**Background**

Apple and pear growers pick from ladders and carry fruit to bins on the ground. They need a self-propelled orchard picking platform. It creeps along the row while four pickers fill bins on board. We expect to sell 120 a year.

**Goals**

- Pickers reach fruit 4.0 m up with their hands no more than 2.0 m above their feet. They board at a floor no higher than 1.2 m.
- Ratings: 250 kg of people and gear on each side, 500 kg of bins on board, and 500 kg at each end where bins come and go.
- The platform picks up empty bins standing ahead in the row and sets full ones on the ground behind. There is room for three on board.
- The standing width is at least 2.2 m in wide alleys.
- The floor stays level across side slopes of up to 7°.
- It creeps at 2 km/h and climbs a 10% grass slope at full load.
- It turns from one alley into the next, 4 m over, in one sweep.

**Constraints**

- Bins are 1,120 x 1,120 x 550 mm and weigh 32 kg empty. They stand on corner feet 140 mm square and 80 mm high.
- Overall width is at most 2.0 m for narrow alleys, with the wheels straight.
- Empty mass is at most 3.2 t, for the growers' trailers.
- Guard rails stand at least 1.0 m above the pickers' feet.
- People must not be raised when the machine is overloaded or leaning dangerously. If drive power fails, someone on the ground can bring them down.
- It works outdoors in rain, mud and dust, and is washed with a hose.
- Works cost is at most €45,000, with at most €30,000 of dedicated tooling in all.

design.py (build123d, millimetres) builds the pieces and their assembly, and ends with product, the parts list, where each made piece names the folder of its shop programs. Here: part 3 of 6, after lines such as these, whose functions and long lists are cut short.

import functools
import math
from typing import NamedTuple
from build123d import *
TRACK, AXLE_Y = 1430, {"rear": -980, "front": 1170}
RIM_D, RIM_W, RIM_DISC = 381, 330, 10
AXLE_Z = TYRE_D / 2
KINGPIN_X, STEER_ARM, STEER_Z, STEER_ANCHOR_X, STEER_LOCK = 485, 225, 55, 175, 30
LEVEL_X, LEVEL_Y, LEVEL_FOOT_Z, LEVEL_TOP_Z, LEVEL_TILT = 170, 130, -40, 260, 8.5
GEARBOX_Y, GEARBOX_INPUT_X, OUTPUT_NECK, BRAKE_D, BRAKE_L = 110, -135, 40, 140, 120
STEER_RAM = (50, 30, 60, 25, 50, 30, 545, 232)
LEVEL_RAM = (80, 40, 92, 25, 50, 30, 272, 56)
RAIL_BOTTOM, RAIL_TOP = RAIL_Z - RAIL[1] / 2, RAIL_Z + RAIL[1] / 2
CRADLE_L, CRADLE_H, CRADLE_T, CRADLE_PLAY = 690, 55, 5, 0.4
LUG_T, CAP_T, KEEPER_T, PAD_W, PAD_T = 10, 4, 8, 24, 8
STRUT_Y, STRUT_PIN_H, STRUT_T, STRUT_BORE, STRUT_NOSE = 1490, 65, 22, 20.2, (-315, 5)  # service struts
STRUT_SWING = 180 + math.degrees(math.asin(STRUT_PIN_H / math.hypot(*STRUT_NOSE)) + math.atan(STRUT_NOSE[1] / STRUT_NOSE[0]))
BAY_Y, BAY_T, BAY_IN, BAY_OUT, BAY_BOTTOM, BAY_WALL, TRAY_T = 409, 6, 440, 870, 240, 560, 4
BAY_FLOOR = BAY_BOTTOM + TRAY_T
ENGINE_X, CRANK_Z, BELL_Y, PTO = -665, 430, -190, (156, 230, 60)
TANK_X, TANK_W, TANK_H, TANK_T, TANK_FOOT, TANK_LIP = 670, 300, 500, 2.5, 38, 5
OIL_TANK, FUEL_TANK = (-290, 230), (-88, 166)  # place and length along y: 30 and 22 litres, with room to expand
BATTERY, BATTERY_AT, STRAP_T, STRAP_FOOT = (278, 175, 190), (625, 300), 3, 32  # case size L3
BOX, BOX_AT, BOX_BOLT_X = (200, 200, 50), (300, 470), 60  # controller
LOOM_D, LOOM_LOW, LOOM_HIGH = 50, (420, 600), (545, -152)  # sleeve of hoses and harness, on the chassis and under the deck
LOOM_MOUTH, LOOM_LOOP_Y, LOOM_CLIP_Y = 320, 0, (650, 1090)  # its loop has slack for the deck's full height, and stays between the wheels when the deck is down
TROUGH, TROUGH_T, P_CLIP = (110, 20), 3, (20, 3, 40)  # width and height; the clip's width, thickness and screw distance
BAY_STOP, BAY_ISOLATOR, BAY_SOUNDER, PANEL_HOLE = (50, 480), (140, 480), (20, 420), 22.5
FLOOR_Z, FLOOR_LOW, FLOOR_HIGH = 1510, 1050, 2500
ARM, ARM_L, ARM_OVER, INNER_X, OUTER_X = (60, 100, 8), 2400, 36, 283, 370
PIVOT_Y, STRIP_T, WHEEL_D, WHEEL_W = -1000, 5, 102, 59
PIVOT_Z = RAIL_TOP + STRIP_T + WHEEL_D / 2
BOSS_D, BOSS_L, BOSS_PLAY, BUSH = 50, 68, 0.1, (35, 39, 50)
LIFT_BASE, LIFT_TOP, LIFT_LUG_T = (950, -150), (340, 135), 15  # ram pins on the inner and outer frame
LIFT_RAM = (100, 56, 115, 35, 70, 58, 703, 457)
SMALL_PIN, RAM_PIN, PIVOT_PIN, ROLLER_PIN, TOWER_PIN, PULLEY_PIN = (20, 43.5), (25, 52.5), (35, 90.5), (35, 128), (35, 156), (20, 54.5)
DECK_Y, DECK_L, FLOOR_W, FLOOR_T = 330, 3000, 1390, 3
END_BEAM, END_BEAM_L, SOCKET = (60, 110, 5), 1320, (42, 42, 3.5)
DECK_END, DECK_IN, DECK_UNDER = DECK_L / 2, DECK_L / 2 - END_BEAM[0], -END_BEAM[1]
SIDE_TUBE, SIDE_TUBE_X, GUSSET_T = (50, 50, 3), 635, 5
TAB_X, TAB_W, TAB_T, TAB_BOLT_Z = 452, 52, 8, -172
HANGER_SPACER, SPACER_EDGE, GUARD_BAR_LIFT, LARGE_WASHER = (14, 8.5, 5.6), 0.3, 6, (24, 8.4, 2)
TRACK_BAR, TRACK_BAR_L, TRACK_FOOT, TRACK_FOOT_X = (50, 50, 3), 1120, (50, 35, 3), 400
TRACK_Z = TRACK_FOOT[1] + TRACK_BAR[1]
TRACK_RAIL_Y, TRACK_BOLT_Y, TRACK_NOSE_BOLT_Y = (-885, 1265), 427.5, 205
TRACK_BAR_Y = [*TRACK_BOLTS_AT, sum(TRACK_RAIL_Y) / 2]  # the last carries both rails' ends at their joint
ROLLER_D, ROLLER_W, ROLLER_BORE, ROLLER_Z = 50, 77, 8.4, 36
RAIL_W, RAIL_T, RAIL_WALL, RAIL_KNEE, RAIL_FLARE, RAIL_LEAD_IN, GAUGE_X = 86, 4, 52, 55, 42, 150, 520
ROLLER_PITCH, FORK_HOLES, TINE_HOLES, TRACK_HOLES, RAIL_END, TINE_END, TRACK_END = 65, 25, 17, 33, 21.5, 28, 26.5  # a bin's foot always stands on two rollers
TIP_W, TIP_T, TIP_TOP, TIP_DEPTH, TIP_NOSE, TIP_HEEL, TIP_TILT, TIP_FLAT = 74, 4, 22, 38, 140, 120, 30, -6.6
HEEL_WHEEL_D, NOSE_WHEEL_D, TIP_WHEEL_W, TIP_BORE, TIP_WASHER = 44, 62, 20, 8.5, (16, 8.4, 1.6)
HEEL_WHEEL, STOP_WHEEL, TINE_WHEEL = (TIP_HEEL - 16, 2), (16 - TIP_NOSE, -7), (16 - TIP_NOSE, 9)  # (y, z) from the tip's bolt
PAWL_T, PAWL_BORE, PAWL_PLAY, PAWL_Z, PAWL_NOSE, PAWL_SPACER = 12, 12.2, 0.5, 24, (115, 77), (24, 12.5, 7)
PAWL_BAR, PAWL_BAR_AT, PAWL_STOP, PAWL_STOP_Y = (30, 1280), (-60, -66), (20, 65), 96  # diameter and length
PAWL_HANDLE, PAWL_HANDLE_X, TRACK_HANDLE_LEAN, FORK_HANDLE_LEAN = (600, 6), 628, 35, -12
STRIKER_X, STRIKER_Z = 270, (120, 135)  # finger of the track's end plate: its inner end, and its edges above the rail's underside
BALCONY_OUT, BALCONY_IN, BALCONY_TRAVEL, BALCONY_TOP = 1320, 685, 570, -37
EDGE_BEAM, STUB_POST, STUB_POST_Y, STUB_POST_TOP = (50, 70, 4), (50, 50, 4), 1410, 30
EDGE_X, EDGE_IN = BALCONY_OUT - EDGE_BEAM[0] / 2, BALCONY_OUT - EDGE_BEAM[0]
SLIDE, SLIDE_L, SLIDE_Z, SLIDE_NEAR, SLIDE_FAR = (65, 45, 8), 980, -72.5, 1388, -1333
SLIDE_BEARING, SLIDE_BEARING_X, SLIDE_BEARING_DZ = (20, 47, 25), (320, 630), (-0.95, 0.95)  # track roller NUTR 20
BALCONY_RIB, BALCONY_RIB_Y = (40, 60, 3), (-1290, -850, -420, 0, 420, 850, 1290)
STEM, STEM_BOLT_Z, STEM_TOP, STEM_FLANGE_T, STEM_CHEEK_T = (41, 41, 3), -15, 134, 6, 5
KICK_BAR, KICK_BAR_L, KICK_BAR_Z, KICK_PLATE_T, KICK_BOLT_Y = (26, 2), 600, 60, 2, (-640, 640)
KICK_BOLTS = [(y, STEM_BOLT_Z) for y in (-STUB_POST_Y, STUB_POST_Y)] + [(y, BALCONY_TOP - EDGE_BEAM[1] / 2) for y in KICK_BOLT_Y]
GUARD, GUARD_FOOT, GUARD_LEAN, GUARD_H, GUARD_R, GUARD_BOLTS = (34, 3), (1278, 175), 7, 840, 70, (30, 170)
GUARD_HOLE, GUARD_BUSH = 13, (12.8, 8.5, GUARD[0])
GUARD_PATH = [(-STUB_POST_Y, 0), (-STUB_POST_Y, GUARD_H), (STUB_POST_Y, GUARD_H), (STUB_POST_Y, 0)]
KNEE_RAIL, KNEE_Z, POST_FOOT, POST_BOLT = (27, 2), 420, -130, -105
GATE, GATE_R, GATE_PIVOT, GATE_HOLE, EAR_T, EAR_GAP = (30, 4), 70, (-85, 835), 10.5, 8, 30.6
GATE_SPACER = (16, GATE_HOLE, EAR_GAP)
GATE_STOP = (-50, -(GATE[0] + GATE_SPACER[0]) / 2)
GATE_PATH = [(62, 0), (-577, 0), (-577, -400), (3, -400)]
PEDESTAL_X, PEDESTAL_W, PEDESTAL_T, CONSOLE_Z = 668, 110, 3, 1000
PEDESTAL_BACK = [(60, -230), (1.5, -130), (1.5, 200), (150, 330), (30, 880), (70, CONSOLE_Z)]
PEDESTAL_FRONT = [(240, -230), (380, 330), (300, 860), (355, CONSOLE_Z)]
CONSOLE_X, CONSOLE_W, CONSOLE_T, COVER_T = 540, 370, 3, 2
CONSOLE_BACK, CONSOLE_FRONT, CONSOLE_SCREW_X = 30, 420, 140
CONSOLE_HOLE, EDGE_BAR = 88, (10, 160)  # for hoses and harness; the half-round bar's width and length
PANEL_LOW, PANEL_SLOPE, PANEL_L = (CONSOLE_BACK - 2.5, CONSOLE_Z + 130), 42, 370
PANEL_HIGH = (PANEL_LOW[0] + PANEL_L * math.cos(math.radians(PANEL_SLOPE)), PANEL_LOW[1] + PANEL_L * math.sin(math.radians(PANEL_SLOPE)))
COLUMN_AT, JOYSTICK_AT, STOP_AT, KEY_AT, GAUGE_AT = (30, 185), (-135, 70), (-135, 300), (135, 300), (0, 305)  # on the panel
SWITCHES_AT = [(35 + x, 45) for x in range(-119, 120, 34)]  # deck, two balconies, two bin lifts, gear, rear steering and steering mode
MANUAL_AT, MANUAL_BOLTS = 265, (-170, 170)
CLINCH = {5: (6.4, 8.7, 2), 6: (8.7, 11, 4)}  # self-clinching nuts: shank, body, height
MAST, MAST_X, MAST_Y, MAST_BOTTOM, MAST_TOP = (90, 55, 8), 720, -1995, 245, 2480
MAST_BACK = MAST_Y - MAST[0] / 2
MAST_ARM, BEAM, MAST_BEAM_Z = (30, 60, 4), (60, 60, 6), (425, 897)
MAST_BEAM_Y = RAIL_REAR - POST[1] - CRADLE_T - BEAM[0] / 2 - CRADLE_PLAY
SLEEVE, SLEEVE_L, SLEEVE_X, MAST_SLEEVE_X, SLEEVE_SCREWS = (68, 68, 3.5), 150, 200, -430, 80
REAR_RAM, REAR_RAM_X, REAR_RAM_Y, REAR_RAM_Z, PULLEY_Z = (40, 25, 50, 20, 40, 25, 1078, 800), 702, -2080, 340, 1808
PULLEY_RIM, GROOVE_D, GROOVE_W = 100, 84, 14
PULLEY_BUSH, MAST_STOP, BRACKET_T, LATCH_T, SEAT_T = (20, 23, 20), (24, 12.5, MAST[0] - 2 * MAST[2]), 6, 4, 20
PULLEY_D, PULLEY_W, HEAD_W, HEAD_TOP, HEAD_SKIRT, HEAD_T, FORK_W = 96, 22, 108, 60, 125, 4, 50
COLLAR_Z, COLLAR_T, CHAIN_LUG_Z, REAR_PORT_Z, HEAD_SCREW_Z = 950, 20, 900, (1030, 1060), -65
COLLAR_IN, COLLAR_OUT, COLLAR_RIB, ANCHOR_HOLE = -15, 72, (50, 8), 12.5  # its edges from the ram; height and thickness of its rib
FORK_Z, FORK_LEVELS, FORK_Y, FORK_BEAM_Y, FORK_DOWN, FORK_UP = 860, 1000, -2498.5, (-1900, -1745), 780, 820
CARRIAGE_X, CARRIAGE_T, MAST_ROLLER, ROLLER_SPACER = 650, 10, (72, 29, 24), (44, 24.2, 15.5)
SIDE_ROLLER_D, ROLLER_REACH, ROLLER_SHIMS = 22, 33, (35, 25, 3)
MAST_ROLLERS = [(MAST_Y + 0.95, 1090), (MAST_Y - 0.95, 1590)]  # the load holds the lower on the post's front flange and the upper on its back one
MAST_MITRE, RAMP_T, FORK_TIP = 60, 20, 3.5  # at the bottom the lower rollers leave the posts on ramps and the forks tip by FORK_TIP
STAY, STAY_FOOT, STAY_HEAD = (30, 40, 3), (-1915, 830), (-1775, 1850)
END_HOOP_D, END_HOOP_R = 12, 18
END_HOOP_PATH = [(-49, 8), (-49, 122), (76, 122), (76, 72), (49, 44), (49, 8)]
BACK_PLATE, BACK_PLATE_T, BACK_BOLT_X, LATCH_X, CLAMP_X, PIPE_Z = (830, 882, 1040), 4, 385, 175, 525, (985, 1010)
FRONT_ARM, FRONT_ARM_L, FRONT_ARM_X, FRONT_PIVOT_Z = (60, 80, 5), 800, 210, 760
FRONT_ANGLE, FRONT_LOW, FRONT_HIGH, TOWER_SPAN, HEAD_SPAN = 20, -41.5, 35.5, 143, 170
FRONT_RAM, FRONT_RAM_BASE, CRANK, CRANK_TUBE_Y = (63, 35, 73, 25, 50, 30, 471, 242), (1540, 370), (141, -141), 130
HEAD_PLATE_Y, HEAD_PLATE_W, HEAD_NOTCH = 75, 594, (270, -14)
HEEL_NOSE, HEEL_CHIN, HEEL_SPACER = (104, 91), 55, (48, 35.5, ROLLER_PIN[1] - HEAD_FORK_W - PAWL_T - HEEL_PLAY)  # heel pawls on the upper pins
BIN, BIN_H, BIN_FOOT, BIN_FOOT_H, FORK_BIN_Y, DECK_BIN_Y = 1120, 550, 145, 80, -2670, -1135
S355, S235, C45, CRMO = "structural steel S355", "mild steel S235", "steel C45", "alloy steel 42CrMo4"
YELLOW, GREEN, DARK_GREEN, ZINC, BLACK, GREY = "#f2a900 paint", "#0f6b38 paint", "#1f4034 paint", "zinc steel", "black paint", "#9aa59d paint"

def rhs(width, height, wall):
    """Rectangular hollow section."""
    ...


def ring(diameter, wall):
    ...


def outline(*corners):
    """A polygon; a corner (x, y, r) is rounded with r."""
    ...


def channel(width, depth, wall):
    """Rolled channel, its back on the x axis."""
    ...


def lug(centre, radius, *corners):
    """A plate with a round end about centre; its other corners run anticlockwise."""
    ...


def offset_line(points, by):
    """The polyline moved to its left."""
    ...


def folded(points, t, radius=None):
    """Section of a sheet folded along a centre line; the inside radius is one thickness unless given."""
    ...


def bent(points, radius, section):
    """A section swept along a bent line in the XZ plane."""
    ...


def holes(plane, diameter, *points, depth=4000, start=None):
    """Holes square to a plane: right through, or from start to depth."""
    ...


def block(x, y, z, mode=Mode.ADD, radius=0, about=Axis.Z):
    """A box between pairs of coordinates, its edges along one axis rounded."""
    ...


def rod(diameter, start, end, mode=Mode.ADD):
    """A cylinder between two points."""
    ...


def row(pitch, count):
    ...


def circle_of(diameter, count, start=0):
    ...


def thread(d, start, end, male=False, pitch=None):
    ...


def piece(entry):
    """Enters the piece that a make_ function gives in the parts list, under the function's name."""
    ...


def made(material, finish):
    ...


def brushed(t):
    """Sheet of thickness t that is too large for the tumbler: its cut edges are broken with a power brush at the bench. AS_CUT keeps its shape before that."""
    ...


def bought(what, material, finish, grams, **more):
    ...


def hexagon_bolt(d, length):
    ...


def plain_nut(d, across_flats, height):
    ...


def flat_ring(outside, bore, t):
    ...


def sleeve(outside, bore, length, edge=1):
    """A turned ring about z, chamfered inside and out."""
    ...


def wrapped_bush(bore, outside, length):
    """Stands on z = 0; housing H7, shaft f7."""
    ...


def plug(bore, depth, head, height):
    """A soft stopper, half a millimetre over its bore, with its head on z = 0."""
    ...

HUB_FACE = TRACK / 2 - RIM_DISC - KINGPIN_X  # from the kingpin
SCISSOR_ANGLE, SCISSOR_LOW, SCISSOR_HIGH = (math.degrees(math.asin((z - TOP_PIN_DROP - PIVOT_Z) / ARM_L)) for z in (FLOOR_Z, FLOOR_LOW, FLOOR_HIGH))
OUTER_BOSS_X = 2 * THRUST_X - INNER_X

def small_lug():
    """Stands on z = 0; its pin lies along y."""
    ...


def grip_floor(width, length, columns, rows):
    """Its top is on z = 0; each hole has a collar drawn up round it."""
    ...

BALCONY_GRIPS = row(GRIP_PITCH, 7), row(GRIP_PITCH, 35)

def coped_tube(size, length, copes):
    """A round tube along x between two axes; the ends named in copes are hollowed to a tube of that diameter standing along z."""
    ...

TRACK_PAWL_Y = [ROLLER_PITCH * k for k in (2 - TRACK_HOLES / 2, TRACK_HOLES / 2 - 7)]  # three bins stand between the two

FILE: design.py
def fork_tip(nose_wheel, *bolts):
    x, top = (TIP_W - TIP_T) / 2, TIP_TOP - TIP_T / 2
    with BuildPart() as tip:
        extrude(Plane.XZ.offset(TIP_NOSE) * folded([(-x, TIP_TOP - TIP_DEPTH), (-x, top), (x, top), (x, TIP_TOP - TIP_DEPTH)], TIP_T), TIP_NOSE + TIP_HEEL, dir=(0, 1, 0))
        holes(Plane.YZ, 8.5, *[(y, 0) for y in bolts])
        holes(Plane.YZ, 8, nose_wheel, HEEL_WHEEL)
        for (y, _), diameter in ((nose_wheel, NOSE_WHEEL_D), (HEEL_WHEEL, HEEL_WHEEL_D)):
            block(row(TIP_WHEEL_W + 1, 2), (y - diameter / 2 - 2, y + diameter / 2 + 2), (0, 30), Mode.SUBTRACT)
    return tip.part


@made(S235, "#eef0f2 paint")
def make_bin_stop():
    """Rocks on its bolt at the origin: its heel stops the bin until the ground lifts its nose."""
    return fork_tip(STOP_WHEEL, 0)


@made(S235, "#eef0f2 paint")
def make_tine_tip():
    """Fixed by two bolts. Its nose wheel passes under a bin, and then stands 15 above the rollers, so that the bin can't roll off the dipped tines."""
    return fork_tip(TINE_WHEEL, 0, ROLLER_PITCH)


@made("PA6", "black plastic")
def make_heel_wheel():
    return sleeve(HEEL_WHEEL_D, TIP_BORE, TIP_WHEEL_W)


@made("PA6", "black plastic")
def make_nose_wheel():
    return sleeve(NOSE_WHEEL_D, TIP_BORE, TIP_WHEEL_W)


def spring_pin(length):
    """Drawn as it sits in its drilled holes; free, it is 8.5 across. Its chamfered ends stand out of the tip's walls."""
    with BuildPart() as pin:
        rod(8, (0, 0, -length / 2), (0, 0, length / 2))
        chamfer(pin.edges().filter_by(GeomType.CIRCLE), 1, 0.25, reference=pin.faces().filter_by(GeomType.CYLINDER)[0])
        holes(Plane.XY, 5, (0, 0))
        block((-0.4, 0.4), (0, 4), row(length, 2), Mode.SUBTRACT)
    return pin.part


@bought("slotted spring pin ISO 8752 8 x 75, heavy duty", "spring steel", "blackened spring steel", 17)
def make_tip_pin():
    return spring_pin(75)


@bought("slotted spring pin ISO 8752 8 x 80, heavy duty", "spring steel", "blackened spring steel", 18)
def make_nose_pin():
    return spring_pin(80)


@piece({"bought": "ISO7089 M8"})
def make_tip_washer():
    return flat_ring(*TIP_WASHER)


@made(S355, YELLOW)
def make_track_pawl():
    """Two are welded on one bar, whose weight keeps their noses up. A bin that comes aboard presses them down and they rise behind it; a bin that rolls back draws their stops against the rails"""
    (nose, top), (bar_y, bar_z), stop_z = PAWL_NOSE, PAWL_BAR_AT, -PAWL_Z - PAWL_STOP[0] / 2
    with BuildPart() as pawl:
        tail = [(-14, 17, 20), (bar_y - 13, bar_z + 5), (bar_y + 13, bar_z - 3), (-15, -18, 6)]
        extrude(Plane.YZ * outline((nose, top, 4), (nose - 15, top, 8), *tail, (12, -17, 15), (50, 0, 20), (72, 0, 8), (78, stop_z - 20, 12), (nose, stop_z - 20, 15)), PAWL_T / 2, both=True)
        holes(Plane.YZ, PAWL_BAR[0] + 0.2, PAWL_BAR_AT)
        holes(Plane.YZ, PAWL_STOP[0] + 0.2, (PAWL_STOP_Y, stop_z))
        holes(Plane.YZ, PAWL_BORE, (0, 0))
        holes(Plane.YZ, 17, *[(ROLLER_PITCH * k, ROLLER_Z - PAWL_Z) for k in (0.5, 1.5)])  # the rollers' bolts go in through these
    return pawl.part


@made(S235, YELLOW)
def make_pawl_bar():
    """Passes under both rails, and meets them when the noses are down."""
    with BuildPart() as bar:
        extrude(Plane.YZ * ring(PAWL_BAR[0], 0), PAWL_BAR[1] / 2, both=True)
    return bar.part


@made(S355, YELLOW)
def make_pawl_stop():
    with BuildPart() as stop:
        extrude(Plane.YZ * ring(PAWL_STOP[0], 0), PAWL_STOP[1] / 2, both=True)
    return stop.part


@made(S355, YELLOW)
@brushed(PAWL_HANDLE[1])
def make_pawl_handle():
    """Stands beside the bin's way; it is held over to let a bin out."""
    length, t = PAWL_HANDLE
    with BuildPart() as handle:
        with BuildSketch(Plane.YZ):
            add(outline((-14, 0), (14, 0), (12, length, 10), (-12, length, 10)))
            Circle(PAWL_BAR[0] / 2 + 7)
        extrude(amount=t / 2, both=True)
        holes(Plane.YZ, PAWL_BAR[0] + 0.3, (0, 0))
    return handle.part


@made(S355, ZINC)
def make_pawl_spacer():
    return sleeve(*PAWL_SPACER, SPACER_EDGE)


@bought("hexagon bolt ISO 4014 M12 x 130, 8.8, plain shank", "bolt steel", ZINC, 130, threads=[thread(12, (0, 0, -94), (0, 0, -130), True)])
def make_pawl_bolt():
    """The pawl turns on its shank; its lock nut is run up until it touches the rail."""
    return hexagon_bolt(12, 130)


@made(S355, GREEN)
def make_track_end_plate():
    """Closes a rail's front end, drawn from the track's middle. Its finger passes under the bin, and presses a heel pawl down when the tines come level with the track."""
    outer, foot, (low, high) = GAUGE_X + RAIL_W / 2, BIN / 2 - BIN_FOOT - 15, STRIKER_Z
    with BuildPart() as plate:
        corners = [(outer, 0, 8), (outer, RAIL_WALL, 3), (foot, RAIL_WALL, 8), (foot - 10, high, 8), (STRIKER_X, high, 3), (STRIKER_X, low, 3), (STRIKER_X + 45, low, 10), (foot - 30, 0, 20)]
        extrude(Plane.XZ * outline(*corners), LUG_T / 2, both=True)
    return plate.part


# ---------------------------------------------------------------- balcony, drawn on the right in the deck's coordinates
@made(S355, YELLOW)
def make_stub_post():
    with BuildPart() as post:
        extrude(Plane.XY.offset(BALCONY_TOP - EDGE_BEAM[1]) * rhs(*STUB_POST), STUB_POST_TOP - BALCONY_TOP + EDGE_BEAM[1])
        holes(Plane.YZ, 9, (0, STEM_BOLT_Z))
    return post.part


@made(S355, YELLOW)
def make_edge_beam():
    with BuildPart() as beam:
        extrude(Plane.XZ * rhs(*EDGE_BEAM), STUB_POST_Y - STUB_POST[1] / 2, both=True)
        holes(Plane.YZ, 9, *[(y, 0) for y in KICK_BOLT_Y])
    return beam.part


@made(S355, YELLOW)
def make_slide_channel():
    with BuildPart() as slide:
        extrude(Plane((0, 0, 0), (0, 0, 1), (-1, 0, 0)) * channel(*SLIDE), SLIDE_L / 2, both=True)
    return slide.part


@made(S355, YELLOW)
def make_balcony_rib():
    with BuildPart() as rib:
        extrude(Plane.YZ * rhs(*BALCONY_RIB), (EDGE_IN - BALCONY_IN - 5) / 2, both=True)
    return rib.part


@made(S235, YELLOW)
@brushed(FLOOR_T)
def make_balcony_floor():
    with BuildPart() as plate:
        grip_floor(EDGE_IN - BALCONY_IN, 2 * DECK_IN - 10, *BALCONY_GRIPS)
    return plate.part


@made(S235, GREEN)
@brushed(KICK_PLATE_T)
def make_kick_plate():
    x, end = BALCONY_OUT + KICK_PLATE_T / 2, STUB_POST_Y + STUB_POST[1] / 2
    with BuildPart() as plate:
        extrude(Plane.XZ * folded([(x, -100), (x, 100), (x + 14, 122)], KICK_PLATE_T), end, both=True)
        for side in (-1, 1):
            extrude(Plane.YZ * outline((side * end, 10), (side * end, 130), (side * (end - 180), 130), (side * (end - 180), 85), (side * (end - 120), 85)), 2 * BALCONY_OUT, dir=(1, 0, 0), mode=Mode.SUBTRACT)
        holes(Plane.YZ, 9, *KICK_BOLTS)
    return plate.part


@made(S235, ZINC)
def make_rail_stem():
    with BuildPart() as stem:
        extrude(Plane.XY.offset(-70) * rhs(*STEM), STEM_TOP + 70)
        holes(Plane.YZ, 9, (0, STEM_BOLT_Z))
    return stem.part


@made(S235, ZINC)
def make_stem_flange():
    with BuildPart() as flange:
        extrude(outline((-42, -30, 8), (45, -30, 30), (72, -14, 10), (72, 14, 10), (45, 30, 30), (-42, 30, 8)), STEM_FLANGE_T)
        holes(Plane.XY, 12, (54, 0), (0, 0))
    return flange.part


def on_guard(height, inboard=0):
    """(x from the stub post, z) of a point on the leaning rail."""
    point = Vector(-inboard, height).rotate(Axis.Z, -GUARD_LEAN)
    return GUARD_FOOT[0] - EDGE_X + point.X, GUARD_FOOT[1] + point.Y


@made(S235, ZINC)
def make_stem_cheek():
    low = STEM_TOP + STEM_FLANGE_T
    with BuildPart() as cheek:
        extrude(Plane.XZ * outline((-38, low), (14, low), (14, 260, 60), (30, 330, 40), (30, 376, 8), (-84, 376, 14), (-84, 312, 25), (-38, 272, 25)), STEM_CHEEK_T / 2, both=True)
        holes(Plane.XZ, 9, *[on_guard(height) for height in GUARD_BOLTS], on_guard(GUARD_BOLTS[1], 36), on_guard(GUARD_BOLTS[1] - 8, 62))
    return cheek.part


@made(S235, ZINC)
def make_kick_bar():
    with BuildPart() as bar:
        extrude(Plane.YZ * ring(*KICK_BAR), -KICK_BAR_L)
    return bar.part

@made(S355, YELLOW)
def make_guard_rail():
    with BuildPart() as rail:
        bent(GUARD_PATH, GUARD_R, ring(*GUARD))
        holes(Plane.YZ, GUARD_HOLE, *[(0, z) for z in GUARD_BOLTS])
    return rail.part


@made(S355, YELLOW)
def make_guard_post():
    """Lies along x; the guard rail's foot is at the origin."""
    with BuildPart() as post:
        extrude(Plane.YZ.offset(POST_FOOT) * ring(*GUARD), GUARD_H - 9 - POST_FOOT)
        holes(Plane.XY, GUARD[0] + 0.2, (GUARD_H, 0))
        holes(Plane.XY, GUARD_HOLE, (POST_BOLT, 0))
    return post.part


@made(S355, ZINC)
def make_guard_bush():
    """Takes its bolt's squeeze through the tube."""
    return sleeve(*GUARD_BUSH, SPACER_EDGE)


@made(S235, YELLOW)
def make_post_lug():
    with BuildPart() as plate:
        extrude(Plane.XZ * lug(on_guard(POST_BOLT), 18, (-16, 10), (-16, BALCONY_TOP), (16, BALCONY_TOP), (16, 20)), STEM_CHEEK_T / 2, both=True)
        holes(Plane.XZ, 9, on_guard(POST_BOLT))
    return plate.part


@made(S355, YELLOW)
def make_knee_rail():
    return coped_tube(KNEE_RAIL, STUB_POST_Y, (GUARD[0], GUARD[0]))


def gate_plate(*edge):
    """About the gate's pivot; edge runs upward along the guard rail."""
    with BuildPart() as plate:
        extrude(Plane.XZ * outline(*edge, (-65, 26, 40), (-65, -108, 80)), EAR_T / 2, both=True)
        holes(Plane.XZ, GATE_HOLE, (0, 0), GATE_STOP)
    return plate.part


@made(S355, YELLOW)
def make_gate_ear():
    edge = 6 - GATE_PIVOT[0]
    return gate_plate((edge, -108, 6), (edge, 26, 6))


@made(S355, YELLOW)
def make_gate_cheek():
    """The ear's fellow inside the gate; its edge follows the rail's bend"""
    leg, bend = -GATE_PIVOT[0] - math.sqrt((GUARD[0] / 2) ** 2 - (EAR_GAP - GUARD[0] / 2) ** 2), -GATE_PIVOT[0] - GUARD[0] / 2
    return gate_plate((leg, -108), (leg, -65), (bend, -40), (bend, 26, 6))


@made(C45, ZINC)
def make_gate_spacer():
    """Clamped between ear and cheek; the gate lies on it, shut and open."""
    return sleeve(*GATE_SPACER, SPACER_EDGE)


@made(S355, YELLOW)
def make_gate():
    with BuildPart() as gate:
        bent(GATE_PATH, GATE_R, ring(*GATE))
        holes(Plane.XZ, GATE_HOLE, (0, 0))
    return gate.part


@bought("end plug for a tube of 22 mm bore", "rubber EPDM", "black rubber", 8)
def make_tube_plug():
    return plug(GATE[0] - 2 * GATE[1], 12, KICK_BAR[0], 3)


# ---------------------------------------------------------------- console
@made(S235, YELLOW)
@brushed(PEDESTAL_T)
def make_pedestal_side():
    with BuildPart() as side:
        edge = PEDESTAL_T / 2
        back, front = offset_line(PEDESTAL_BACK, edge), offset_line(PEDESTAL_FRONT, -edge)
        extrude(Plane.YZ * outline(*back[:-1], (back[-1][0], CONSOLE_Z), (front[-1][0], CONSOLE_Z), *reversed(front[:-1])), edge, both=True)
    return side.part


@made(S235, YELLOW)
def make_edge_bar():
    """Half-round bar under the pedestal's lower edge, where hoses and harness go in; its flat lies on z = 0."""
    width, length = EDGE_BAR
    with BuildPart() as bar:
        rod(width, (0, -length / 2, 0), (0, length / 2, 0))
        block(row(width + 2, 2), row(length + 2, 2), (0, width), Mode.SUBTRACT)
    return bar.part


def pedestal_strip(line):
    end = Vector(line[-1]) - (Vector(line[-1]) - Vector(line[-2])).normalized() * 0.8
    extrude(Plane.YZ * folded([*line[:-1], (end.X, end.Y)], PEDESTAL_T), PEDESTAL_W / 2 - PEDESTAL_T, both=True)


@made(S235, YELLOW)
def make_pedestal_back():
    with BuildPart() as strip:
        pedestal_strip(PEDESTAL_BACK)
    return strip.part


def pedestal_face():
    """The pedestal's front face, where the document tube hangs; its y points up."""
    (y0, z0), (y1, z1) = offset_line(PEDESTAL_FRONT, -PEDESTAL_T / 2)[1:3]
    along = Vector(0, y1 - y0, z1 - z0).normalized()
    return Plane(Vector(0, y0, z0) + along * MANUAL_AT, (-1, 0, 0), along.cross(Vector(1, 0, 0)))


@made(S235, YELLOW)
def make_pedestal_front():
    with BuildPart() as strip:
        pedestal_strip(PEDESTAL_FRONT)
        holes(pedestal_face(), CLINCH[6][0], *[(0, y) for y in MANUAL_BOLTS], depth=20)
    return strip.part


@bought("document tube 90 x 300 with two lugs", "PP", "black plastic", 380)
def make_document_tube():
    with BuildPart() as tube:
        rod(84, (0, -150, 46), (0, 150, 46))
        rod(92, (0, 60, 46), (0, 100, 46))
        block((-18, 18), (-188, 188), (0, 5), radius=12)
        rod(78, (0, -147, 46), (0, 147, 46), Mode.SUBTRACT)
        holes(Plane.XY, 6.6, *[(0, y) for y in MANUAL_BOLTS])
    return tube.part


CONSOLE_BACK_SCREW, CONSOLE_FRONT_SCREW = CONSOLE_Z + 90, CONSOLE_Z + 190
COVER_FRONT = CONSOLE_FRONT + (CONSOLE_T + COVER_T) / 2
COVER_LINE = [(PANEL_LOW[0], CONSOLE_BACK_SCREW - 16), PANEL_LOW, PANEL_HIGH, (COVER_FRONT - 45, PANEL_HIGH[1]), (COVER_FRONT, CONSOLE_FRONT_SCREW + 36), (COVER_FRONT, CONSOLE_FRONT_SCREW - 16)]


def console_screws(z):
    return [(x, z) for x in row(2 * CONSOLE_SCREW_X, 2)]


def panel_face():
    """The cover's sloping face; its y points up the slope."""
    return Plane(Location((0, *PANEL_LOW), (PANEL_SLOPE, 0, 0)) * Pos(0, 0, COVER_T / 2))


@made(S235, YELLOW)
@brushed(CONSOLE_T)
def make_console_shell():
    low = CONSOLE_Z + CONSOLE_T / 2
    with BuildPart() as shell:
        line = [(CONSOLE_BACK, CONSOLE_BACK_SCREW + 16), (CONSOLE_BACK, low), (CONSOLE_FRONT, low), (CONSOLE_FRONT, CONSOLE_FRONT_SCREW + 16)]
        extrude(Plane.YZ * folded(line, CONSOLE_T), CONSOLE_W / 2, both=True)
        holes(Plane.XY, CONSOLE_HOLE, (PEDESTAL_X - CONSOLE_X, 210))  # hoses and harness
        holes(Plane.XZ, CLINCH[5][0], *console_screws(CONSOLE_BACK_SCREW), start=0, depth=-100)
        holes(Plane.XZ, CLINCH[5][0], *console_screws(CONSOLE_FRONT_SCREW))
    return shell.part


@made(S235, YELLOW)
def make_console_side():
    back, front, low = CONSOLE_BACK + CONSOLE_T / 2, CONSOLE_FRONT - CONSOLE_T / 2, CONSOLE_Z + CONSOLE_T
    top = offset_line(COVER_LINE, -COVER_T / 2 - 0.5)
    with BuildPart() as side:
        extrude(Plane.YZ * outline((back, low, CONSOLE_T), (front, low, CONSOLE_T), (front, top[4][1]), (*top[3], 4), (*top[2], 4), (back, top[1][1] + 1)), CONSOLE_T / 2, both=True)
    return side.part


COLUMN_BOLTS = [(COLUMN_AT[0] + x, COLUMN_AT[1] + y) for x, y in circle_of(82.5, 4, 45)]


@made(S235, ZINC)
@brushed(COVER_T)
def make_console_cover():
    with BuildPart() as cover:
        extrude(Plane.YZ * folded(COVER_LINE, COVER_T), CONSOLE_W / 2, both=True)
        holes(Plane.XZ, 6, *console_screws(CONSOLE_BACK_SCREW))
        holes(Plane.XZ, 6, *console_screws(CONSOLE_FRONT_SCREW), start=-CONSOLE_FRONT, depth=-20)
        for diameter, points in ((45, [COLUMN_AT]), (11, COLUMN_BOLTS), (PANEL_HOLE, [JOYSTICK_AT, STOP_AT, KEY_AT, GAUGE_AT]), (12.5, SWITCHES_AT)):
            holes(panel_face(), diameter, *points, depth=10)
    return cover.part


STEERING_UNIT, COLUMN_H = "hydrostatic steering unit 80 cm3 with column", 85


@bought(STEERING_UNIT, "cast iron", BLACK, 5600, threads=[thread(10, (x, y, 0), (x, y, -18)) for x, y in circle_of(82.5, 4, 45)])
def make_steering_unit():
    with BuildPart() as unit:
        block((-40, 40), (-40, 40), (-125, 0), radius=10)
        rod(44, (0, 0, 0), (0, 0, COLUMN_H))
        rod(20.1, (0, 0, -60), (0, 0, COLUMN_H), Mode.SUBTRACT)
        rod(40, (0, 0, -40), (0, 0, -60.1), Mode.SUBTRACT)
        holes(Plane.XY, 10, *circle_of(82.5, 4, 45), start=0, depth=-18)
    return unit.part


@bought(STEERING_UNIT, "steel", "steel", 600, threads=[thread(16, (0, 0, COLUMN_H + 30), (0, 0, COLUMN_H + 54), True)])
def make_steering_shaft():
    with BuildPart() as shaft:
        rod(39.8, (0, 0, -40.1), (0, 0, -60))
        rod(20, (0, 0, -60), (0, 0, COLUMN_H + 4))
        block((-8, 8), (-8, 8), (COLUMN_H + 4, COLUMN_H + 29.5))
        rod(16, (0, 0, COLUMN_H + 4), (0, 0, COLUMN_H + 54))
    return shaft.part


@bought("steering wheel 350 mm, three spokes, 16 mm square drive", "PP", "black plastic", 1100)
def make_steering_wheel():
    with BuildPart() as wheel:
        revolve(Plane.XZ * outline((147, 36, 12), (175, 36, 12), (175, 64, 12), (147, 64, 12)), Axis.Z)
        rod(64, (0, 0, 0), (0, 0, 26))
        for angle in (90, 210, 330):
            extrude(Plane.XZ.rotated((0, 0, angle)) * outline((25, 6), (160, 43), (160, 55), (25, 22)), 10, both=True)
        block((-8.05, 8.05), (-8.05, 8.05), (0, 26), Mode.SUBTRACT)
    return wheel.part


# ---------------------------------------------------------------- rear lift
MAST_ARM_END = MAST_BEAM_Y + BEAM[0] / 2
CHAIN_IN, CHAIN_OUT = REAR_RAM_X - PULLEY_D / 2, REAR_RAM_X + PULLEY_D / 2
MAST_STOP_X, MAST_STOP_Z = 30, MAST_ROLLERS[1][1] + FORK_UP + (MAST_ROLLER[0] + MAST_STOP[0]) / 2  # from the post's back
MITRE_RISE = math.tan(math.radians(MAST_MITRE))


def mast_post(front):
    """Its back is on the origin, its flanges toward -x. The mitre at its foot shortens the flange on the front side"""
    half = MAST[0] / 2
    with BuildPart() as post:
        extrude(Rot(Z=90) * channel(*MAST), MAST_TOP - MAST_BOTTOM, dir=(0, 0, 1))
        extrude(Plane.YZ * outline((-front * half, 0), (front * half, 0), (front * half, MAST[0] * MITRE_RISE)), MAST[1], both=True, mode=Mode.SUBTRACT)
        holes(Plane.XZ, MAST_STOP[1], (-MAST_STOP_X, MAST_STOP_Z - MAST_BOTTOM))
    return post.part


@made(S355, GREEN)
def make_right_post():
    return mast_post(1)


@made(S355, GREEN)
def make_left_post():
    return mast_post(-1)


@made(S355, GREEN)
def make_tip_ramp():
    """Carries the lower roller on, forward of the post, for the last 75 of its way down, so that the fork's tips reach the ground"""
    lower, upper = map(Vector, MAST_ROLLERS)
    roller, radius = upper + (lower - upper).rotate(Axis.Z, FORK_TIP) - Vector(0, FORK_DOWN), MAST_ROLLER[0] / 2
    front = MAST_BACK + MAST[0]
    start, toe = Vector(front - MAST[2], MAST_BOTTOM + (MAST[0] - MAST[2]) * MITRE_RISE), roller.Y - radius - 1
    slope = (roller - start).rotate(Axis.Z, math.degrees(math.asin(radius / (roller - start).length)))
    foot = start.X + slope.X * (toe - start.Y) / slope.Y
    with BuildPart() as ramp:
        corners = [(start.X, start.Y), (foot, toe, 8), (front - 35, toe, 3), (front - 35, toe - 20, 5), (foot + 30, toe - 20, 10), (front + 18, start.Y + 95, 8), (front, start.Y + 95), (front, MAST_BOTTOM + MAST[0] * MITRE_RISE)]
        extrude(Plane.YZ * outline(*corners), RAMP_T / 2, both=True)
    return ramp.part


@made(S355, ZINC)
def make_mast_stop():
    """Clamped between a post's flanges; the upper roller meets it."""
    return sleeve(*MAST_STOP)


@made(S355, GREEN)
def make_mast_arm():
    with BuildPart() as arm:
        extrude(Plane.XZ * rhs(*MAST_ARM), round(MAST_ARM_END - MAST_BACK) / 2, both=True)
    return arm.part


@made(S355, GREEN)
def make_lower_mast_beam():
    with BuildPart() as beam:
        extrude(Plane.YZ * rhs(*BEAM), MAST_X, both=True)
        holes(Plane.XZ, 13, (0, 0))
    return beam.part


@made(S355, GREEN)
def make_upper_mast_beam():
    with BuildPart() as beam:
        extrude(Plane.YZ * rhs(*BEAM), MAST_X, both=True)
        holes(Plane.XZ, 13, (-BACK_BOLT_X, 8), (BACK_BOLT_X, 8), (-LATCH_X, 0), (LATCH_X, 0))
    return beam.part


@made(S355, GREEN)
def make_beam_sleeve():
    with BuildPart() as tube:
        extrude(Plane.YZ * rhs(*SLEEVE), SLEEVE_L / 2, both=True)
        holes(Plane.XY, 9, *[(x, 0) for x in row(SLEEVE_SCREWS, 2)], start=0, depth=SLEEVE[1])
    return tube.part


@made(S355, GREEN)
def make_ram_seat():
    with BuildPart() as seat:
        extrude(outline((-30, 0), (-30, -72, 8), (30, -72, 8), (30, 0)), -SEAT_T)
    return seat.part


@made(S355, GREEN)
def make_mast_lug():
    return small_lug()


@made(S355, GREEN)
def make_ram_collar():
    """Steadies the barrel and takes the chain's fixed end; drawn about the ram, and open on the side where the carriage passes."""
    face = MAST_BACK - REAR_RAM_Y
    with BuildPart() as collar:
        extrude(outline((COLLAR_IN, face), (COLLAR_IN, -42, 8), (COLLAR_OUT, -42, 10), (COLLAR_OUT, face + 70, 10), (MAST_X - REAR_RAM_X, face + 70), (MAST_X - REAR_RAM_X, face)), COLLAR_T)
        holes(Plane.XY, REAR_RAM[2] + 0.6, (0, 0))
        holes(Plane.XY, ANCHOR_HOLE, (PULLEY_D / 2, 0))
    return collar.part


@made(S355, GREEN)
def make_collar_rib():
    """Stands on the collar's outer edge, beside the chain's anchor."""
    high, t = COLLAR_RIB
    with BuildPart() as rib:
        extrude(Plane.YZ * outline((-30, 0), (98, 0), (98, 8), (20, high, 10), (-30, high, 10)), t / 2, both=True)
    return rib.part


@made(S355, GREEN)
def make_pipe_bracket():
    with BuildPart() as bracket:
        extrude(Plane.XZ * outline((-40, 0), (40, 0), (40, 118, 8), (-40, 118, 8)), BRACKET_T / 2, both=True)
        holes(Plane.XZ, 9, (0, 98))
    return bracket.part


@bought("twin pipe clamp for 12 mm pipe, M8", "PP", "black plastic", 45, threads=[thread(8, (0, 0, 0), (0, 16, 0))])
def make_pipe_clamp():
    with BuildPart() as clamp:
        block((-15, 15), (0, 30), (-54, 12), radius=4, about=Axis.X)
        holes(Plane.YZ, 12.2, *[(15, z - MAST_BEAM_Z[1] - BEAM[1] / 2 - 98) for z in PIPE_Z])
        holes(Plane.XZ, 8, (0, 0), start=0, depth=-16)
    return clamp.part


@made(S235, ZINC)
def make_back_plate():
    width, low, high = BACK_PLATE
    t = BACK_PLATE_T
    with BuildPart() as plate:
        extrude(Plane.YZ * folded([(-t / 2, low), (-t / 2, high - t / 2), (28, high - t / 2)], t), width / 2, both=True)
        block(row(CRADLE_L + 14, 2), (-10, 10), (low - 20, low + 44), Mode.SUBTRACT, 6, Axis.Y)
        holes(Plane.XZ, 13, *[(x, MAST_BEAM_Z[1] + 8) for x in row(2 * BACK_BOLT_X, 2)])
    return plate.part


@made(S235, ZINC)
def make_mast_latch():
    with BuildPart() as latch:
        extrude(Plane.YZ * folded([(-22, -52), (-2, -22), (-2, 26)], LATCH_T), 26, both=True)
        holes(Plane.XZ, 13, (0, 0))
    return latch.part


@made(S355, ZINC)
def make_pulley():
    w, bore = PULLEY_W / 2, PULLEY_BUSH[1] / 2
    with BuildPart() as pulley:
        half = [(bore, w - 0.5), (bore + 0.5, w), (PULLEY_RIM / 2 - 1, w), (PULLEY_RIM / 2, w - 1), (PULLEY_RIM / 2, GROOVE_W / 2), (GROOVE_D / 2, GROOVE_W / 2)]
        revolve(Plane.XZ * outline(*half, *[(x, -z) for x, z in reversed(half)]), Axis.Z)
    return pulley.part


@bought("wrapped composite bush 20 x 23 x 20", "mild steel strip with sintered bronze and PTFE lining", "tin-plated steel", 15)
def make_pulley_bush():
    return wrapped_bush(*PULLEY_BUSH)


@made(S235, ZINC)
def make_pulley_hood():
    y = (FORK_W + HEAD_T) / 2
    with BuildPart() as hood:
        extrude(Plane.YZ * folded([(-y, -HEAD_SKIRT), (-y, HEAD_TOP - HEAD_T / 2), (y, HEAD_TOP - HEAD_T / 2), (y, HEAD_TOP - 32)], HEAD_T), HEAD_W / 2, both=True)
        holes(Plane.XZ, PULLEY_PIN[0] + 0.2, (0, 0))
        holes(Plane.XZ, 6.6, (0, HEAD_SCREW_Z))
        block((-5, 5), (-50, 50), (-HEAD_SKIRT - 10, -82), Mode.SUBTRACT, 4, Axis.Y)
    return hood.part


@bought("leaf chain anchor M12 for LL08 chain, 22 kN", "steel", ZINC, 130, threads=[thread(12, (0, 0, 0), (0, 0, -42), True)])
def make_chain_anchor():
    with BuildPart() as anchor:
        block((-9, 9), (-9, 9), (0, 50), radius=3)
        rod(12, (0, 0, 0), (0, 0, -42))
    return anchor.part


@made(S355, GREEN)
@brushed(CARRIAGE_T)
def make_carriage_plate():
    back, front, nose = MAST_BACK - 5, MAST_Y + MAST[0] / 2, FORK_BEAM_Y[1] + 42
    low, high = FORK_Z - BEAM[1] - 10, FORK_Z + FORK_LEVELS + 10
    with BuildPart() as plate:
        lower = [(back, low, 10), (nose, low, 10), (nose, FORK_Z + 10, 10), (front + 60, FORK_Z + 30, 60), (front, FORK_Z + 220, 200)]
        upper = [(front, high - 300, 200), (front + 60, high - 100, 60), (nose, high - 80, 10), (nose, high, 10), (front, high, 40), (back, high - 200, 100)]
        extrude(Plane.YZ * outline(*lower, *upper), CARRIAGE_T / 2, both=True)
        holes(Plane.YZ, MAST_ROLLER[2] + 0.3, *MAST_ROLLERS)
    return plate.part


@made(S355, GREEN)
def make_fork_beam():
    with BuildPart() as beam:
        extrude(Plane.YZ * rhs(*BEAM), CARRIAGE_X, both=True)
    return beam.part


@made(S355, GREEN)
def make_stay():
    with BuildPart() as stay:
        extrude(rhs(*STAY), round(math.dist(STAY_FOOT, STAY_HEAD)))
    return stay.part


@made(S355, GREEN)
def make_chain_lug():
    """Takes the chain's moving end at the origin."""
    face, back = CARRIAGE_X - CHAIN_IN, MAST_BACK - 5 - REAR_RAM_Y
    with BuildPart() as plate:
        extrude(outline((14, -20, 10), (14, back), (face, back), (face, back + 70), (-40, back + 70, 10), (-40, -20, 20)), COLLAR_T / 2, both=True)
        holes(Plane.XY, ANCHOR_HOLE, (0, 0))
    return plate.part


@bought("sealed combined mast roller 72 x 29 with side roller, M24 x 1.5 stud", "bearing steel", "steel", 1000, threads=[thread(24, (0, 0, -24.5), (0, 0, -49.5), True, 1.5)])
def make_mast_roller():
    outside, width, stud = MAST_ROLLER
    side_z = ROLLER_REACH - SIDE_ROLLER_D / 2
    with BuildPart() as roller:
        rod(outside, (0, 0, 0.8), (0, 0, 0.8 + width))
        chamfer(roller.edges().filter_by(GeomType.CIRCLE), 1)
        rod(44, (0, 0, 0), (0, 0, width + 1.5))
        rod(stud, (0, 0, 0), (0, 0, -49.5))
        rod(SIDE_ROLLER_D, (0, -10, side_z), (0, 10, side_z))  # runs on the post's web
    return roller.part


@bought("pack of shim rings DIN 988 25 x 35, 3 mm", "steel", "steel", 11)
def make_roller_shims():
    """Made up to the welded mast's width, for 0.5 of play at each side roller."""
    return flat_ring(*ROLLER_SHIMS)


@made(S355, ZINC)
def make_roller_spacer():
    return sleeve(*ROLLER_SPACER)


@piece({"bought": "ISO4035 M24x1.5"})
def make_roller_nut():
    """Set with thread-locking compound."""
    return plain_nut(MAST_ROLLER[2], 36, 12)


@made(S235, GREEN)
def make_bin_hoop():
    """Stops the bin at the end of the upper fork."""
    with BuildPart() as hoop:
        bent(END_HOOP_PATH, END_HOOP_R, ring(END_HOOP_D, 0))
    return hoop.part


# ---------------------------------------------------------------- front lift; the head is drawn about its upper pin
@made(S355, YELLOW)
def make_front_arm():
    with BuildPart() as arm:
        extrude(Plane.XZ.offset(ARM_OVER) * rhs(*FRONT_ARM), FRONT_ARM_L + 2 * ARM_OVER, dir=(0, 1, 0))
        holes(Plane.YZ, BOSS_D, (0, 0), (FRONT_ARM_L, 0))
    return arm.part


@made(S355, YELLOW)
def make_crank_tube():
    with BuildPart() as tube:
        extrude(Plane.YZ * rhs(*BEAM), FRONT_ARM_X - FRONT_ARM[0] / 2, both=True)
    return tube.part


@made(S355, YELLOW)
def make_crank_lug():
    y, h = CRANK_TUBE_Y, BEAM[0] / 2
    with BuildPart() as plate:
        fork = [(y + h + 25, -h), (y + h + 14, 18), (y + h, 18), (y + h, -h), (y - h, -h), (y - h, 18), (y - h - 14, 18), (y - h - 25, -h)]
        extrude(Plane.YZ * lug(CRANK, 28, *fork), LUG_T / 2, both=True)
        holes(Plane.YZ, RAM_PIN[0], CRANK)
    return plate.part


@made(S355, YELLOW)
def make_head_cheek():
    with BuildPart() as cheek:
        extrude(Plane.YZ * outline((HEAD_PLATE_Y, 38), (-38, 38, 36), (-38, -HEAD_SPAN - 38, 36), (HEAD_PLATE_Y - 20, -HEAD_SPAN - 38, 10), (HEAD_PLATE_Y, -HEAD_SPAN - 20)), LUG_T / 2, both=True)
        holes(Plane.YZ, PIVOT_PIN[0], (0, 0), (0, -HEAD_SPAN))
    return cheek.part


@made(S355, YELLOW)
@brushed(LUG_T)
def make_head_plate():
    """The heel pawls work in the notches at its upper corners."""
    half = [(HEAD_PLATE_W / 2, -192, 10), (HEAD_PLATE_W / 2, HEAD_NOTCH[1]), (*HEAD_NOTCH, 5), (HEAD_NOTCH[0] - 10, 44, 4)]
    with BuildPart() as plate:
        with BuildSketch(Plane.XZ):
            add(outline(*half, *[(-p[0], *p[1:]) for p in reversed(half)]))
            with Locations((0, -74)):
                RectangleRounded(2 * FRONT_ARM_X - 150, 110, 25, mode=Mode.SUBTRACT)
        extrude(amount=LUG_T / 2, both=True)
    return plate.part


@made(S355, YELLOW)
def make_heel_pawl():
    """Keeps a bin from rolling back off the tines. Its tail holds its nose up and its toe against the head plate, until the track's end plate presses it down"""
    nose, top = HEEL_NOSE
    with BuildPart() as pawl:
        tail, toe = [(-160, -42, 10), (-160, -110, 15), (-90, -110, 20), (-20, -36, 30)], [(HEAD_PLATE_Y, -45, 4), (HEAD_PLATE_Y, -22, 4), (nose / 2, -8, 8)]
        extrude(Plane.YZ * outline((nose, top, 3), (nose - 16, top, 6), (0, 35, 30), *tail, *toe, (nose / 2, HEEL_CHIN / 2, 8), (nose, HEEL_CHIN, 4)), PAWL_T / 2, both=True)
        holes(Plane.YZ, PIVOT_PIN[0] + 0.3, (0, 0))
    return pawl.part


@made(S355, ZINC)
def make_heel_spacer():
    return sleeve(*HEEL_SPACER)


@made(S355, GREEN)
@brushed(LUG_T)
def make_tine_keel():
    with BuildPart() as keel:
        extrude(Plane.YZ * outline((0, 0), (0, -175), (30, -175, 20), (900, -14, 6), (900, 0)), LUG_T / 2, both=True)
    return keel.part


# ---------------------------------------------------------------- the load
@bought("vented fruit bin 1120 x 1120 x 550 on four feet", "HDPE", "#9aa3b5 plastic", 32000, prop=True)
def make_bin():
    half, recess, inset, top = BIN / 2, 40, 5.4, BIN_H
    with BuildPart() as body:
        block((-half, half), (-half, half), (BIN_FOOT_H, top), radius=25)
        for x in (-1, 1):
            for y in (-1, 1):
                block((x * (half - inset), x * (half - BIN_FOOT)), (y * (half - inset), y * (half - BIN_FOOT)), (0, BIN_FOOT_H), radius=20)
        block(row(BIN - 92, 2), row(BIN - 92, 2), (BIN_FOOT_H + 46, top), Mode.SUBTRACT, 30)
        with BuildSketch(Plane.XY.offset(BIN_FOOT_H)):  # ribbed underside
            with Locations(*[(x, y) for x in row(102, 10) for y in row(102, 10) if min(abs(x), abs(y)) < half - BIN_FOOT - 50]):
                Rectangle(96, 96)
        extrude(amount=recess, mode=Mode.SUBTRACT)
        sides = [Plane.XZ.rotated((0, 0, 90 * k)).offset(half) for k in range(4)]
        with BuildSketch(*sides):  # ribbed rim, panels and stacking holes
            for x in (-241, 241):
                with Locations(*[(x + u, top - 45 + v) for u in row(120, 3) for v in row(28, 3)]):
                    Rectangle(115, 22)
                with Locations((x, top - 214)):
                    Rectangle(356, 240)
                with Locations(*[(math.copysign(248, x) + u, top - 373) for u in row(28, 12)]):
                    Rectangle(23, 66)
            with Locations((0, top - 48), (-455, 104), (455, 104)):
                Circle(12)
        extrude(amount=-recess, mode=Mode.SUBTRACT)
        with BuildSketch(*sides):  # vents
            with Locations(*[(x + u, top - z) for x in (-248, 248) for u in row(28, 10) for z in (136, 213, 290, 373)]):
                Rectangle(11, 54)
        extrude(amount=-recess - 8, mode=Mode.SUBTRACT)
    return body.part


# ---------------------------------------------------------------- putting it together
X, Y, Z = Vector(1, 0, 0), Vector(0, 1, 0), Vector(0, 0, 1)
SIDES = {"right": 1, "left": -1}
WITH = "in one step with the unit's first part"
COPIES, BODIES, JOINS, STEPS, GROUPS, LAST_STEP = {}, {"rear axle": []}, [], [], {}, {}


class Site(NamedTuple):
    """Coordinates on a body. unit ties the parts of one bought unit; group is what is built aside."""
    body: str
    place: Location = Location()
    unit: str = ""
    group: str = ""

    def point(self, *point):
        return (self.place * Pos(*point)).position

    def way(self, vector):
        return self.point(vector) - self.place.position


def at(x=0, y=0, z=0, *turn):
    return Location((x, y, z), turn or (0, 0, 0))


def on(point, toward):
    """A place whose z points the given way: a bolt's head, a nut's top."""
    return Plane(point, z_dir=toward).location


def behind(places, grip):
    """Where the nut or circlip of each bolt or pin sits."""
    return [place * at(0, 0, -grip, 180, 0, 0) for place in places]


def pin_at(centre, toward, pin):
    return on(Vector(centre) + Vector(toward) * (pin[1] / 2), toward)


def within(sites, *places, body=None, unit=None):
    return [Site(body or site.body, site.place * place, site.unit if unit is None else unit, site.group) for site in sites for place in places or [Location()]]


def aside(sites, name, *way, into=""):
    """The same sites, as groups that are built aside and then come in from the given way, to the vehicle or into another group."""
    groups = [site._replace(group=f"{name} {k + 1}" if len(sites) > 1 else name) for k, site in enumerate(sites)]
    GROUPS.update({site.group: (into, [site.way(move) for move in way]) for site in groups})
    return groups


def step(names, moves):
    moves = [[round(v, 3) for v in move] for move in moves]
    return {"put": names, "path": moves} if len(moves) > 1 else {"put": names, "from": list(Vector(moves[0]).normalized()), "travel": round(Vector(moves[0]).length, 1)}


def copies(*labels):
    return [name for label in labels for name in COPIES if name.rpartition("-")[0] == label]


def near(a, b, gap):
    return all(p <= q + gap for p, q in zip((*a.min, *b.min), (*b.max, *a.max)))


def fit(sites, part, places=(Location(),), way=None, **joins):
    """Copies of a piece at each place of each site. It comes from way (its own +z if none is given) and is joined to the named pieces that it touches."""
    placed, size = [], part.bounding_box().size
    for site in sites:
        batch = []
        for place in places:
            copy, name = site.place * place * part, f"{part.label}-{len(copies(part.label)) + 1}"
            box = copy.bounding_box(optimal=False)
            for kind, labels in joins.items():
                others = [other for other in copies(*labels.split(", ")) if other in BODIES.get(site.body, ()) and near(box, COPIES[other][1], 1)]
                JOINS.extend([name, other, kind] for other in others if copy.distance_to(COPIES[other][0]) < 0.3)
            COPIES[name] = copy, box
            BODIES.setdefault(site.body, []).append(name)
            placed.append(copy)
            if way is WITH:
                LAST_STEP[site.unit]["put"].append(name)
                continue
            given = way(place.position) if callable(way) else way
            moves = [Site("", copy.location).way(Z * (size.Z + 6))] if way is None else [site.way(move) for move in (given if isinstance(given, list) else [given])]
            new = step([name], moves)
            same = [old for old in batch if {**old, "put": 0} == {**new, "put": 0} and not any(near(box, COPIES[other][1], 1) for other in old["put"])]
            if same:
                same[0]["put"].append(name)
            else:
                batch.append(new)
                STEPS.append((site.group, new))
                LAST_STEP[site.unit] = new
    return placed


def assembly_order(of=""):
    """The steps as they were listed; a group is brought in after its last step."""
    order = []
    for k, (group, one) in enumerate(STEPS):
        if group == of:
            order.append(one)
        elif group and GROUPS[group][0] == of and all(later != group for later, _ in STEPS[k + 1:]):
            order += [{"group": group, "steps": assembly_order(group)}, step(["@" + group], GROUPS[group][1])]
    return order


def outward(distance, axis=X):
    """A way in from the side that the copy stands on."""
    return lambda point: axis * (distance * math.copysign(1, point.dot(axis)))


def both(x, y=0, z=0, *turn):
    return [at(side * x, y, z, *turn) for side in SIDES.values()]


def turned(x, y=0, z=0):
    """Right and left, the left one turned end for end."""
    return [at(x, y, z), at(-x, y, z, 0, 0, 180)]


def ends(*places):
    """The places at the deck's front end, and turned round to its rear end."""
    return [turn * place for turn in (Rot(), Rot(Z=180)) for place in places]


def across(x, ys, z):
    """Right and left places whose z points outward."""
    return [on((side * x, y, z), X * side) for side in SIDES.values() for y in ys]


def shifted(places, z):
    return [place * at(0, 0, z) for place in places]


def bush_in(places):
    return shifted(places, -BUSH[2] / 2)


RAMS = {}


def ram(name, size, base_body, base, tip_body, tip, axis):
    """Sites of a ram's barrel and rod."""
    RAMS[name] = size, base_body, base, tip_body, tip, axis
    return [Site(f"{name} {part}", Plane(point, axis, tip - base).location, name) for part, point in (("barrel", base), ("rod", tip))]


def wheel_name(axle, side):
    return f"{axle.unit} {'right' if axle.way(X * side).X > 0 else 'left'}"


CHASSIS = [Site("chassis")]
AXLES = [Site(f"{end} axle", at(0, y, AXLE_Z, 0, 0, 180 * (y > 0)), end) for end, y in AXLE_Y.items()]
AXLE_SEATS = within(AXLES, body="chassis")
KNUCKLES = [Site(wheel_name(axle, side) + " knuckle", axle.place * at(side * KINGPIN_X, 0, 0, 0, 90 - 90 * side, 0), axle.unit) for axle in AXLES for side in (-1, 1)]
HUBS = [site._replace(body=site.body.replace("knuckle", "wheel")) for site in KNUCKLES]
RIMS = [Site(hub.body, hub.place * at(HUB_FACE + RIM_DISC), hub.body) for hub in HUBS]
TYRES = [rim._replace(place=Pos(rim.place.position)) for rim in RIMS]
TIE_RODS = [Site(f"{axle.unit} tie rod", axle.place * at(0, -STEER_ARM, -STEER_Z), axle.unit) for axle in AXLES]
DIFFERENTIALS = [axle._replace(body=f"{axle.unit} differential") for axle in AXLES]  # the crown wheels lie on opposite sides, so both axles drive the same way
STEERING = [ram(f"{axle.unit} steering ram", STEER_RAM, axle.body, axle.point(STEER_ANCHOR_X, -STEER_ARM, STEER_Z), knuckle.body, axle.point(-KINGPIN_X, -STEER_ARM, STEER_Z), -Z) for axle, knuckle in zip(AXLES, KNUCKLES[::2])]
LEVEL_SEATS = [Site("chassis", Pos(axle.point(0, LEVEL_Y, 0)) * at(-LEVEL_X, 0, 0, 0, 0, 180)) for axle in AXLES]
LEVELLING = [ram(f"{axle.unit} levelling ram", LEVEL_RAM, "chassis", seat.point(0, 0, LEVEL_TOP_Z), axle.body, seat.point(0, 0, LEVEL_FOOT_Z), axle.way(-Y)) for axle, seat in zip(AXLES, LEVEL_SEATS)]
GEARBOX_SITE = [Site("chassis", at(0, 0, AXLE_Z), "gearbox")]
DRIVELINE = within(GEARBOX_SITE, body="driveline")
GEARBOX_JIG = aside(GEARBOX_SITE, "gearbox", Z * -350)
MOTOR_SITE = within(GEARBOX_JIG, at(GEARBOX_INPUT_X, -GEARBOX_Y), unit="motor")
POWER_PACK = aside([Site("chassis", at(ENGINE_X, 0, CRANK_Z), "engine")], "power pack", Z * 700)
OIL, FUEL = (aside([Site("chassis", at(TANK_X, tank[0], BAY_FLOOR))], name, Z * 500) for tank, name in ((OIL_TANK, "oil tank"), (FUEL_TANK, "fuel tank")))
BOX_SITE = Site("chassis", Plane((BAY_OUT - TRAY_T, *BOX_AT), Y, -X).location)
CONTROLLER = aside([BOX_SITE], "controller", Y * -250)
STRAP = aside([Site("chassis", at(*BATTERY_AT, BAY_FLOOR))], "battery strap", Z * 200, X * 40, Z * 300)
BAYS = within(CHASSIS, Rot(), Rot(Z=180))
STRUTS = [Site(f"{name} service strut", at(side * INNER_X, STRUT_Y, RAIL_TOP + STRUT_PIN_H, -STRUT_SWING, 0, 0)) for name, side in SIDES.items()]

CLIP_RISE, CLIP_BOLT = LOOM_D / 2 + P_CLIP[1], [at(P_CLIP[2], 0, P_CLIP[1] - 1)]
TROUGH_CLIP = [at(LOOM_LOW[0], LOOM_MOUTH - P_CLIP[0], LOOM_LOW[1] - CLIP_RISE, 0, 0, 180)]
DECK_CLIPS = [at(LOOM_HIGH[0], y, LOOM_HIGH[1] - CLIP_RISE) for y in LOOM_CLIP_Y]

CENTRE = Vector(0, ARM_L / 2, 0).rotate(Axis.X, SCISSOR_ANGLE) + Vector(0, PIVOT_Y, PIVOT_Z)
OUTER, INNER = [Site("outer frame", at(*CENTRE, SCISSOR_ANGLE, 0, 0))], [Site("inner frame", at(*CENTRE, -SCISSOR_ANGLE, 0, 0))]
OUTER_JIG, INNER_JIG = aside(OUTER, "outer frame", Z * 700), aside(INNER, "inner frame", Z.rotate(Axis.X, SCISSOR_ANGLE) * 500)
LIFT = ram("lift ram", LIFT_RAM, "inner frame", INNER[0].point(0, *LIFT_BASE), "outer frame", OUTER[0].point(0, *LIFT_TOP), -X)
INNER_CENTRES, OUTER_CENTRES = across(INNER_X, [0], 0), across(OUTER_BOSS_X, [0], 0)
LOW_ROLLER_JIGS = aside([Site("inner frame", Pos(INNER[0].point(side * INNER_X, ARM_L / 2, 0))) for side in SIDES.values()], "lower roller", Z * 150)
TOP_ROLLER_JIGS = [jig for name, side in SIDES.items()
                   for jig in aside([Site("outer frame", Pos(OUTER[0].point(side * (OUTER_X + (BOSS_L + WHEEL_W + 1) / 2), ARM_L / 2, 0)))], f"{name} upper roller", Y * 150, X * -100 * side, Z * -200)]

DECK = [Site("deck", at(0, DECK_Y, FLOOR_Z))]
DECK_JIG = aside(DECK, "deck", Z * 700)
BEAM_Y = DECK_END - END_BEAM[0] / 2
NEAR_STUBS, FAR_STUBS = (ends(*[on((side * x, DECK_IN, SLIDE_Z + dz), -Y) for x, dz in zip(SLIDE_BEARING_X, SLIDE_BEARING_DZ)]) for side in (1, -1))
GUSSET_Y = DECK_IN + 20 + GUSSET_T / 2
GUSSETS = ends(*turned(0, GUSSET_Y, DECK_UNDER))
DECK_ENDS = [Site(end, DECK[0].place * turn, f"{end} switch") for end, turn in zip(("front", "rear"), ends(at()))]
GUARD_BARS = [Site(f"{end.body} guard bar", end.place * at(0, DECK_END + TAB_T + HANGER_SPACER[2] / 2)) for end in DECK_ENDS]
GUARD_BAR_JIGS = aside(GUARD_BARS, "guard bar", Z * -150)
HANGER_PLACES = ends(*[on((x, DECK_END + TAB_T, TAB_BOLT_Z), Y) for x in (-TAB_X, TAB_X)])
TRACK_BARS = [at(0, y, TRACK_Z - TRACK_BAR[1] / 2) for y in TRACK_BAR_Y]
TRACK_ROLLERS = across(GAUGE_X, [y + dy for y in TRACK_RAIL_Y for dy in row(ROLLER_PITCH, TRACK_HOLES)], TRACK_Z + ROLLER_Z)
TRACK_AXLES = behind(TRACK_ROLLERS, RAIL_W / 2)
NOSE_RAILS = [jig for name, place in zip(SIDES, turned(GAUGE_X, TRACK_RAIL_Y[1], TRACK_Z)) for jig in aside(within(DECK, place), f"{name} front rail", Z * 100)]
TRACK_NOSE = ROLLER_PITCH * (TRACK_HOLES - 1) / 2 + TRACK_END + LUG_T / 2
PAWL_X = GAUGE_X - RAIL_W / 2 - PAWL_SPACER[2] - (PAWL_T + PAWL_PLAY) / 2
PAWL_BOLTS = behind(across(PAWL_X, [0], 0), (PAWL_T + PAWL_PLAY) / 2)
TRACK_PAWLS = [Site(f"{end} track pawl", DECK[0].place * at(0, y + dy, TRACK_Z + PAWL_Z, 0, 0, 180 * (y > 0))) for end, y, dy in zip(AXLE_Y, TRACK_RAIL_Y, TRACK_PAWL_Y)]
TRACK_PAWL_JIGS = aside(TRACK_PAWLS, "track pawl", Z * -110, Y * -300)
HOOPS = aside(within(DECK, *ends(at(0, BEAM_Y))), "end hoop", Z * 150)
BALCONIES = [Site(f"{name} balcony", DECK[0].place * Rot(Z=90 - 90 * side)) for name, side in SIDES.items()]
BALCONY_JIGS = aside(BALCONIES, "balcony", X * 1100)
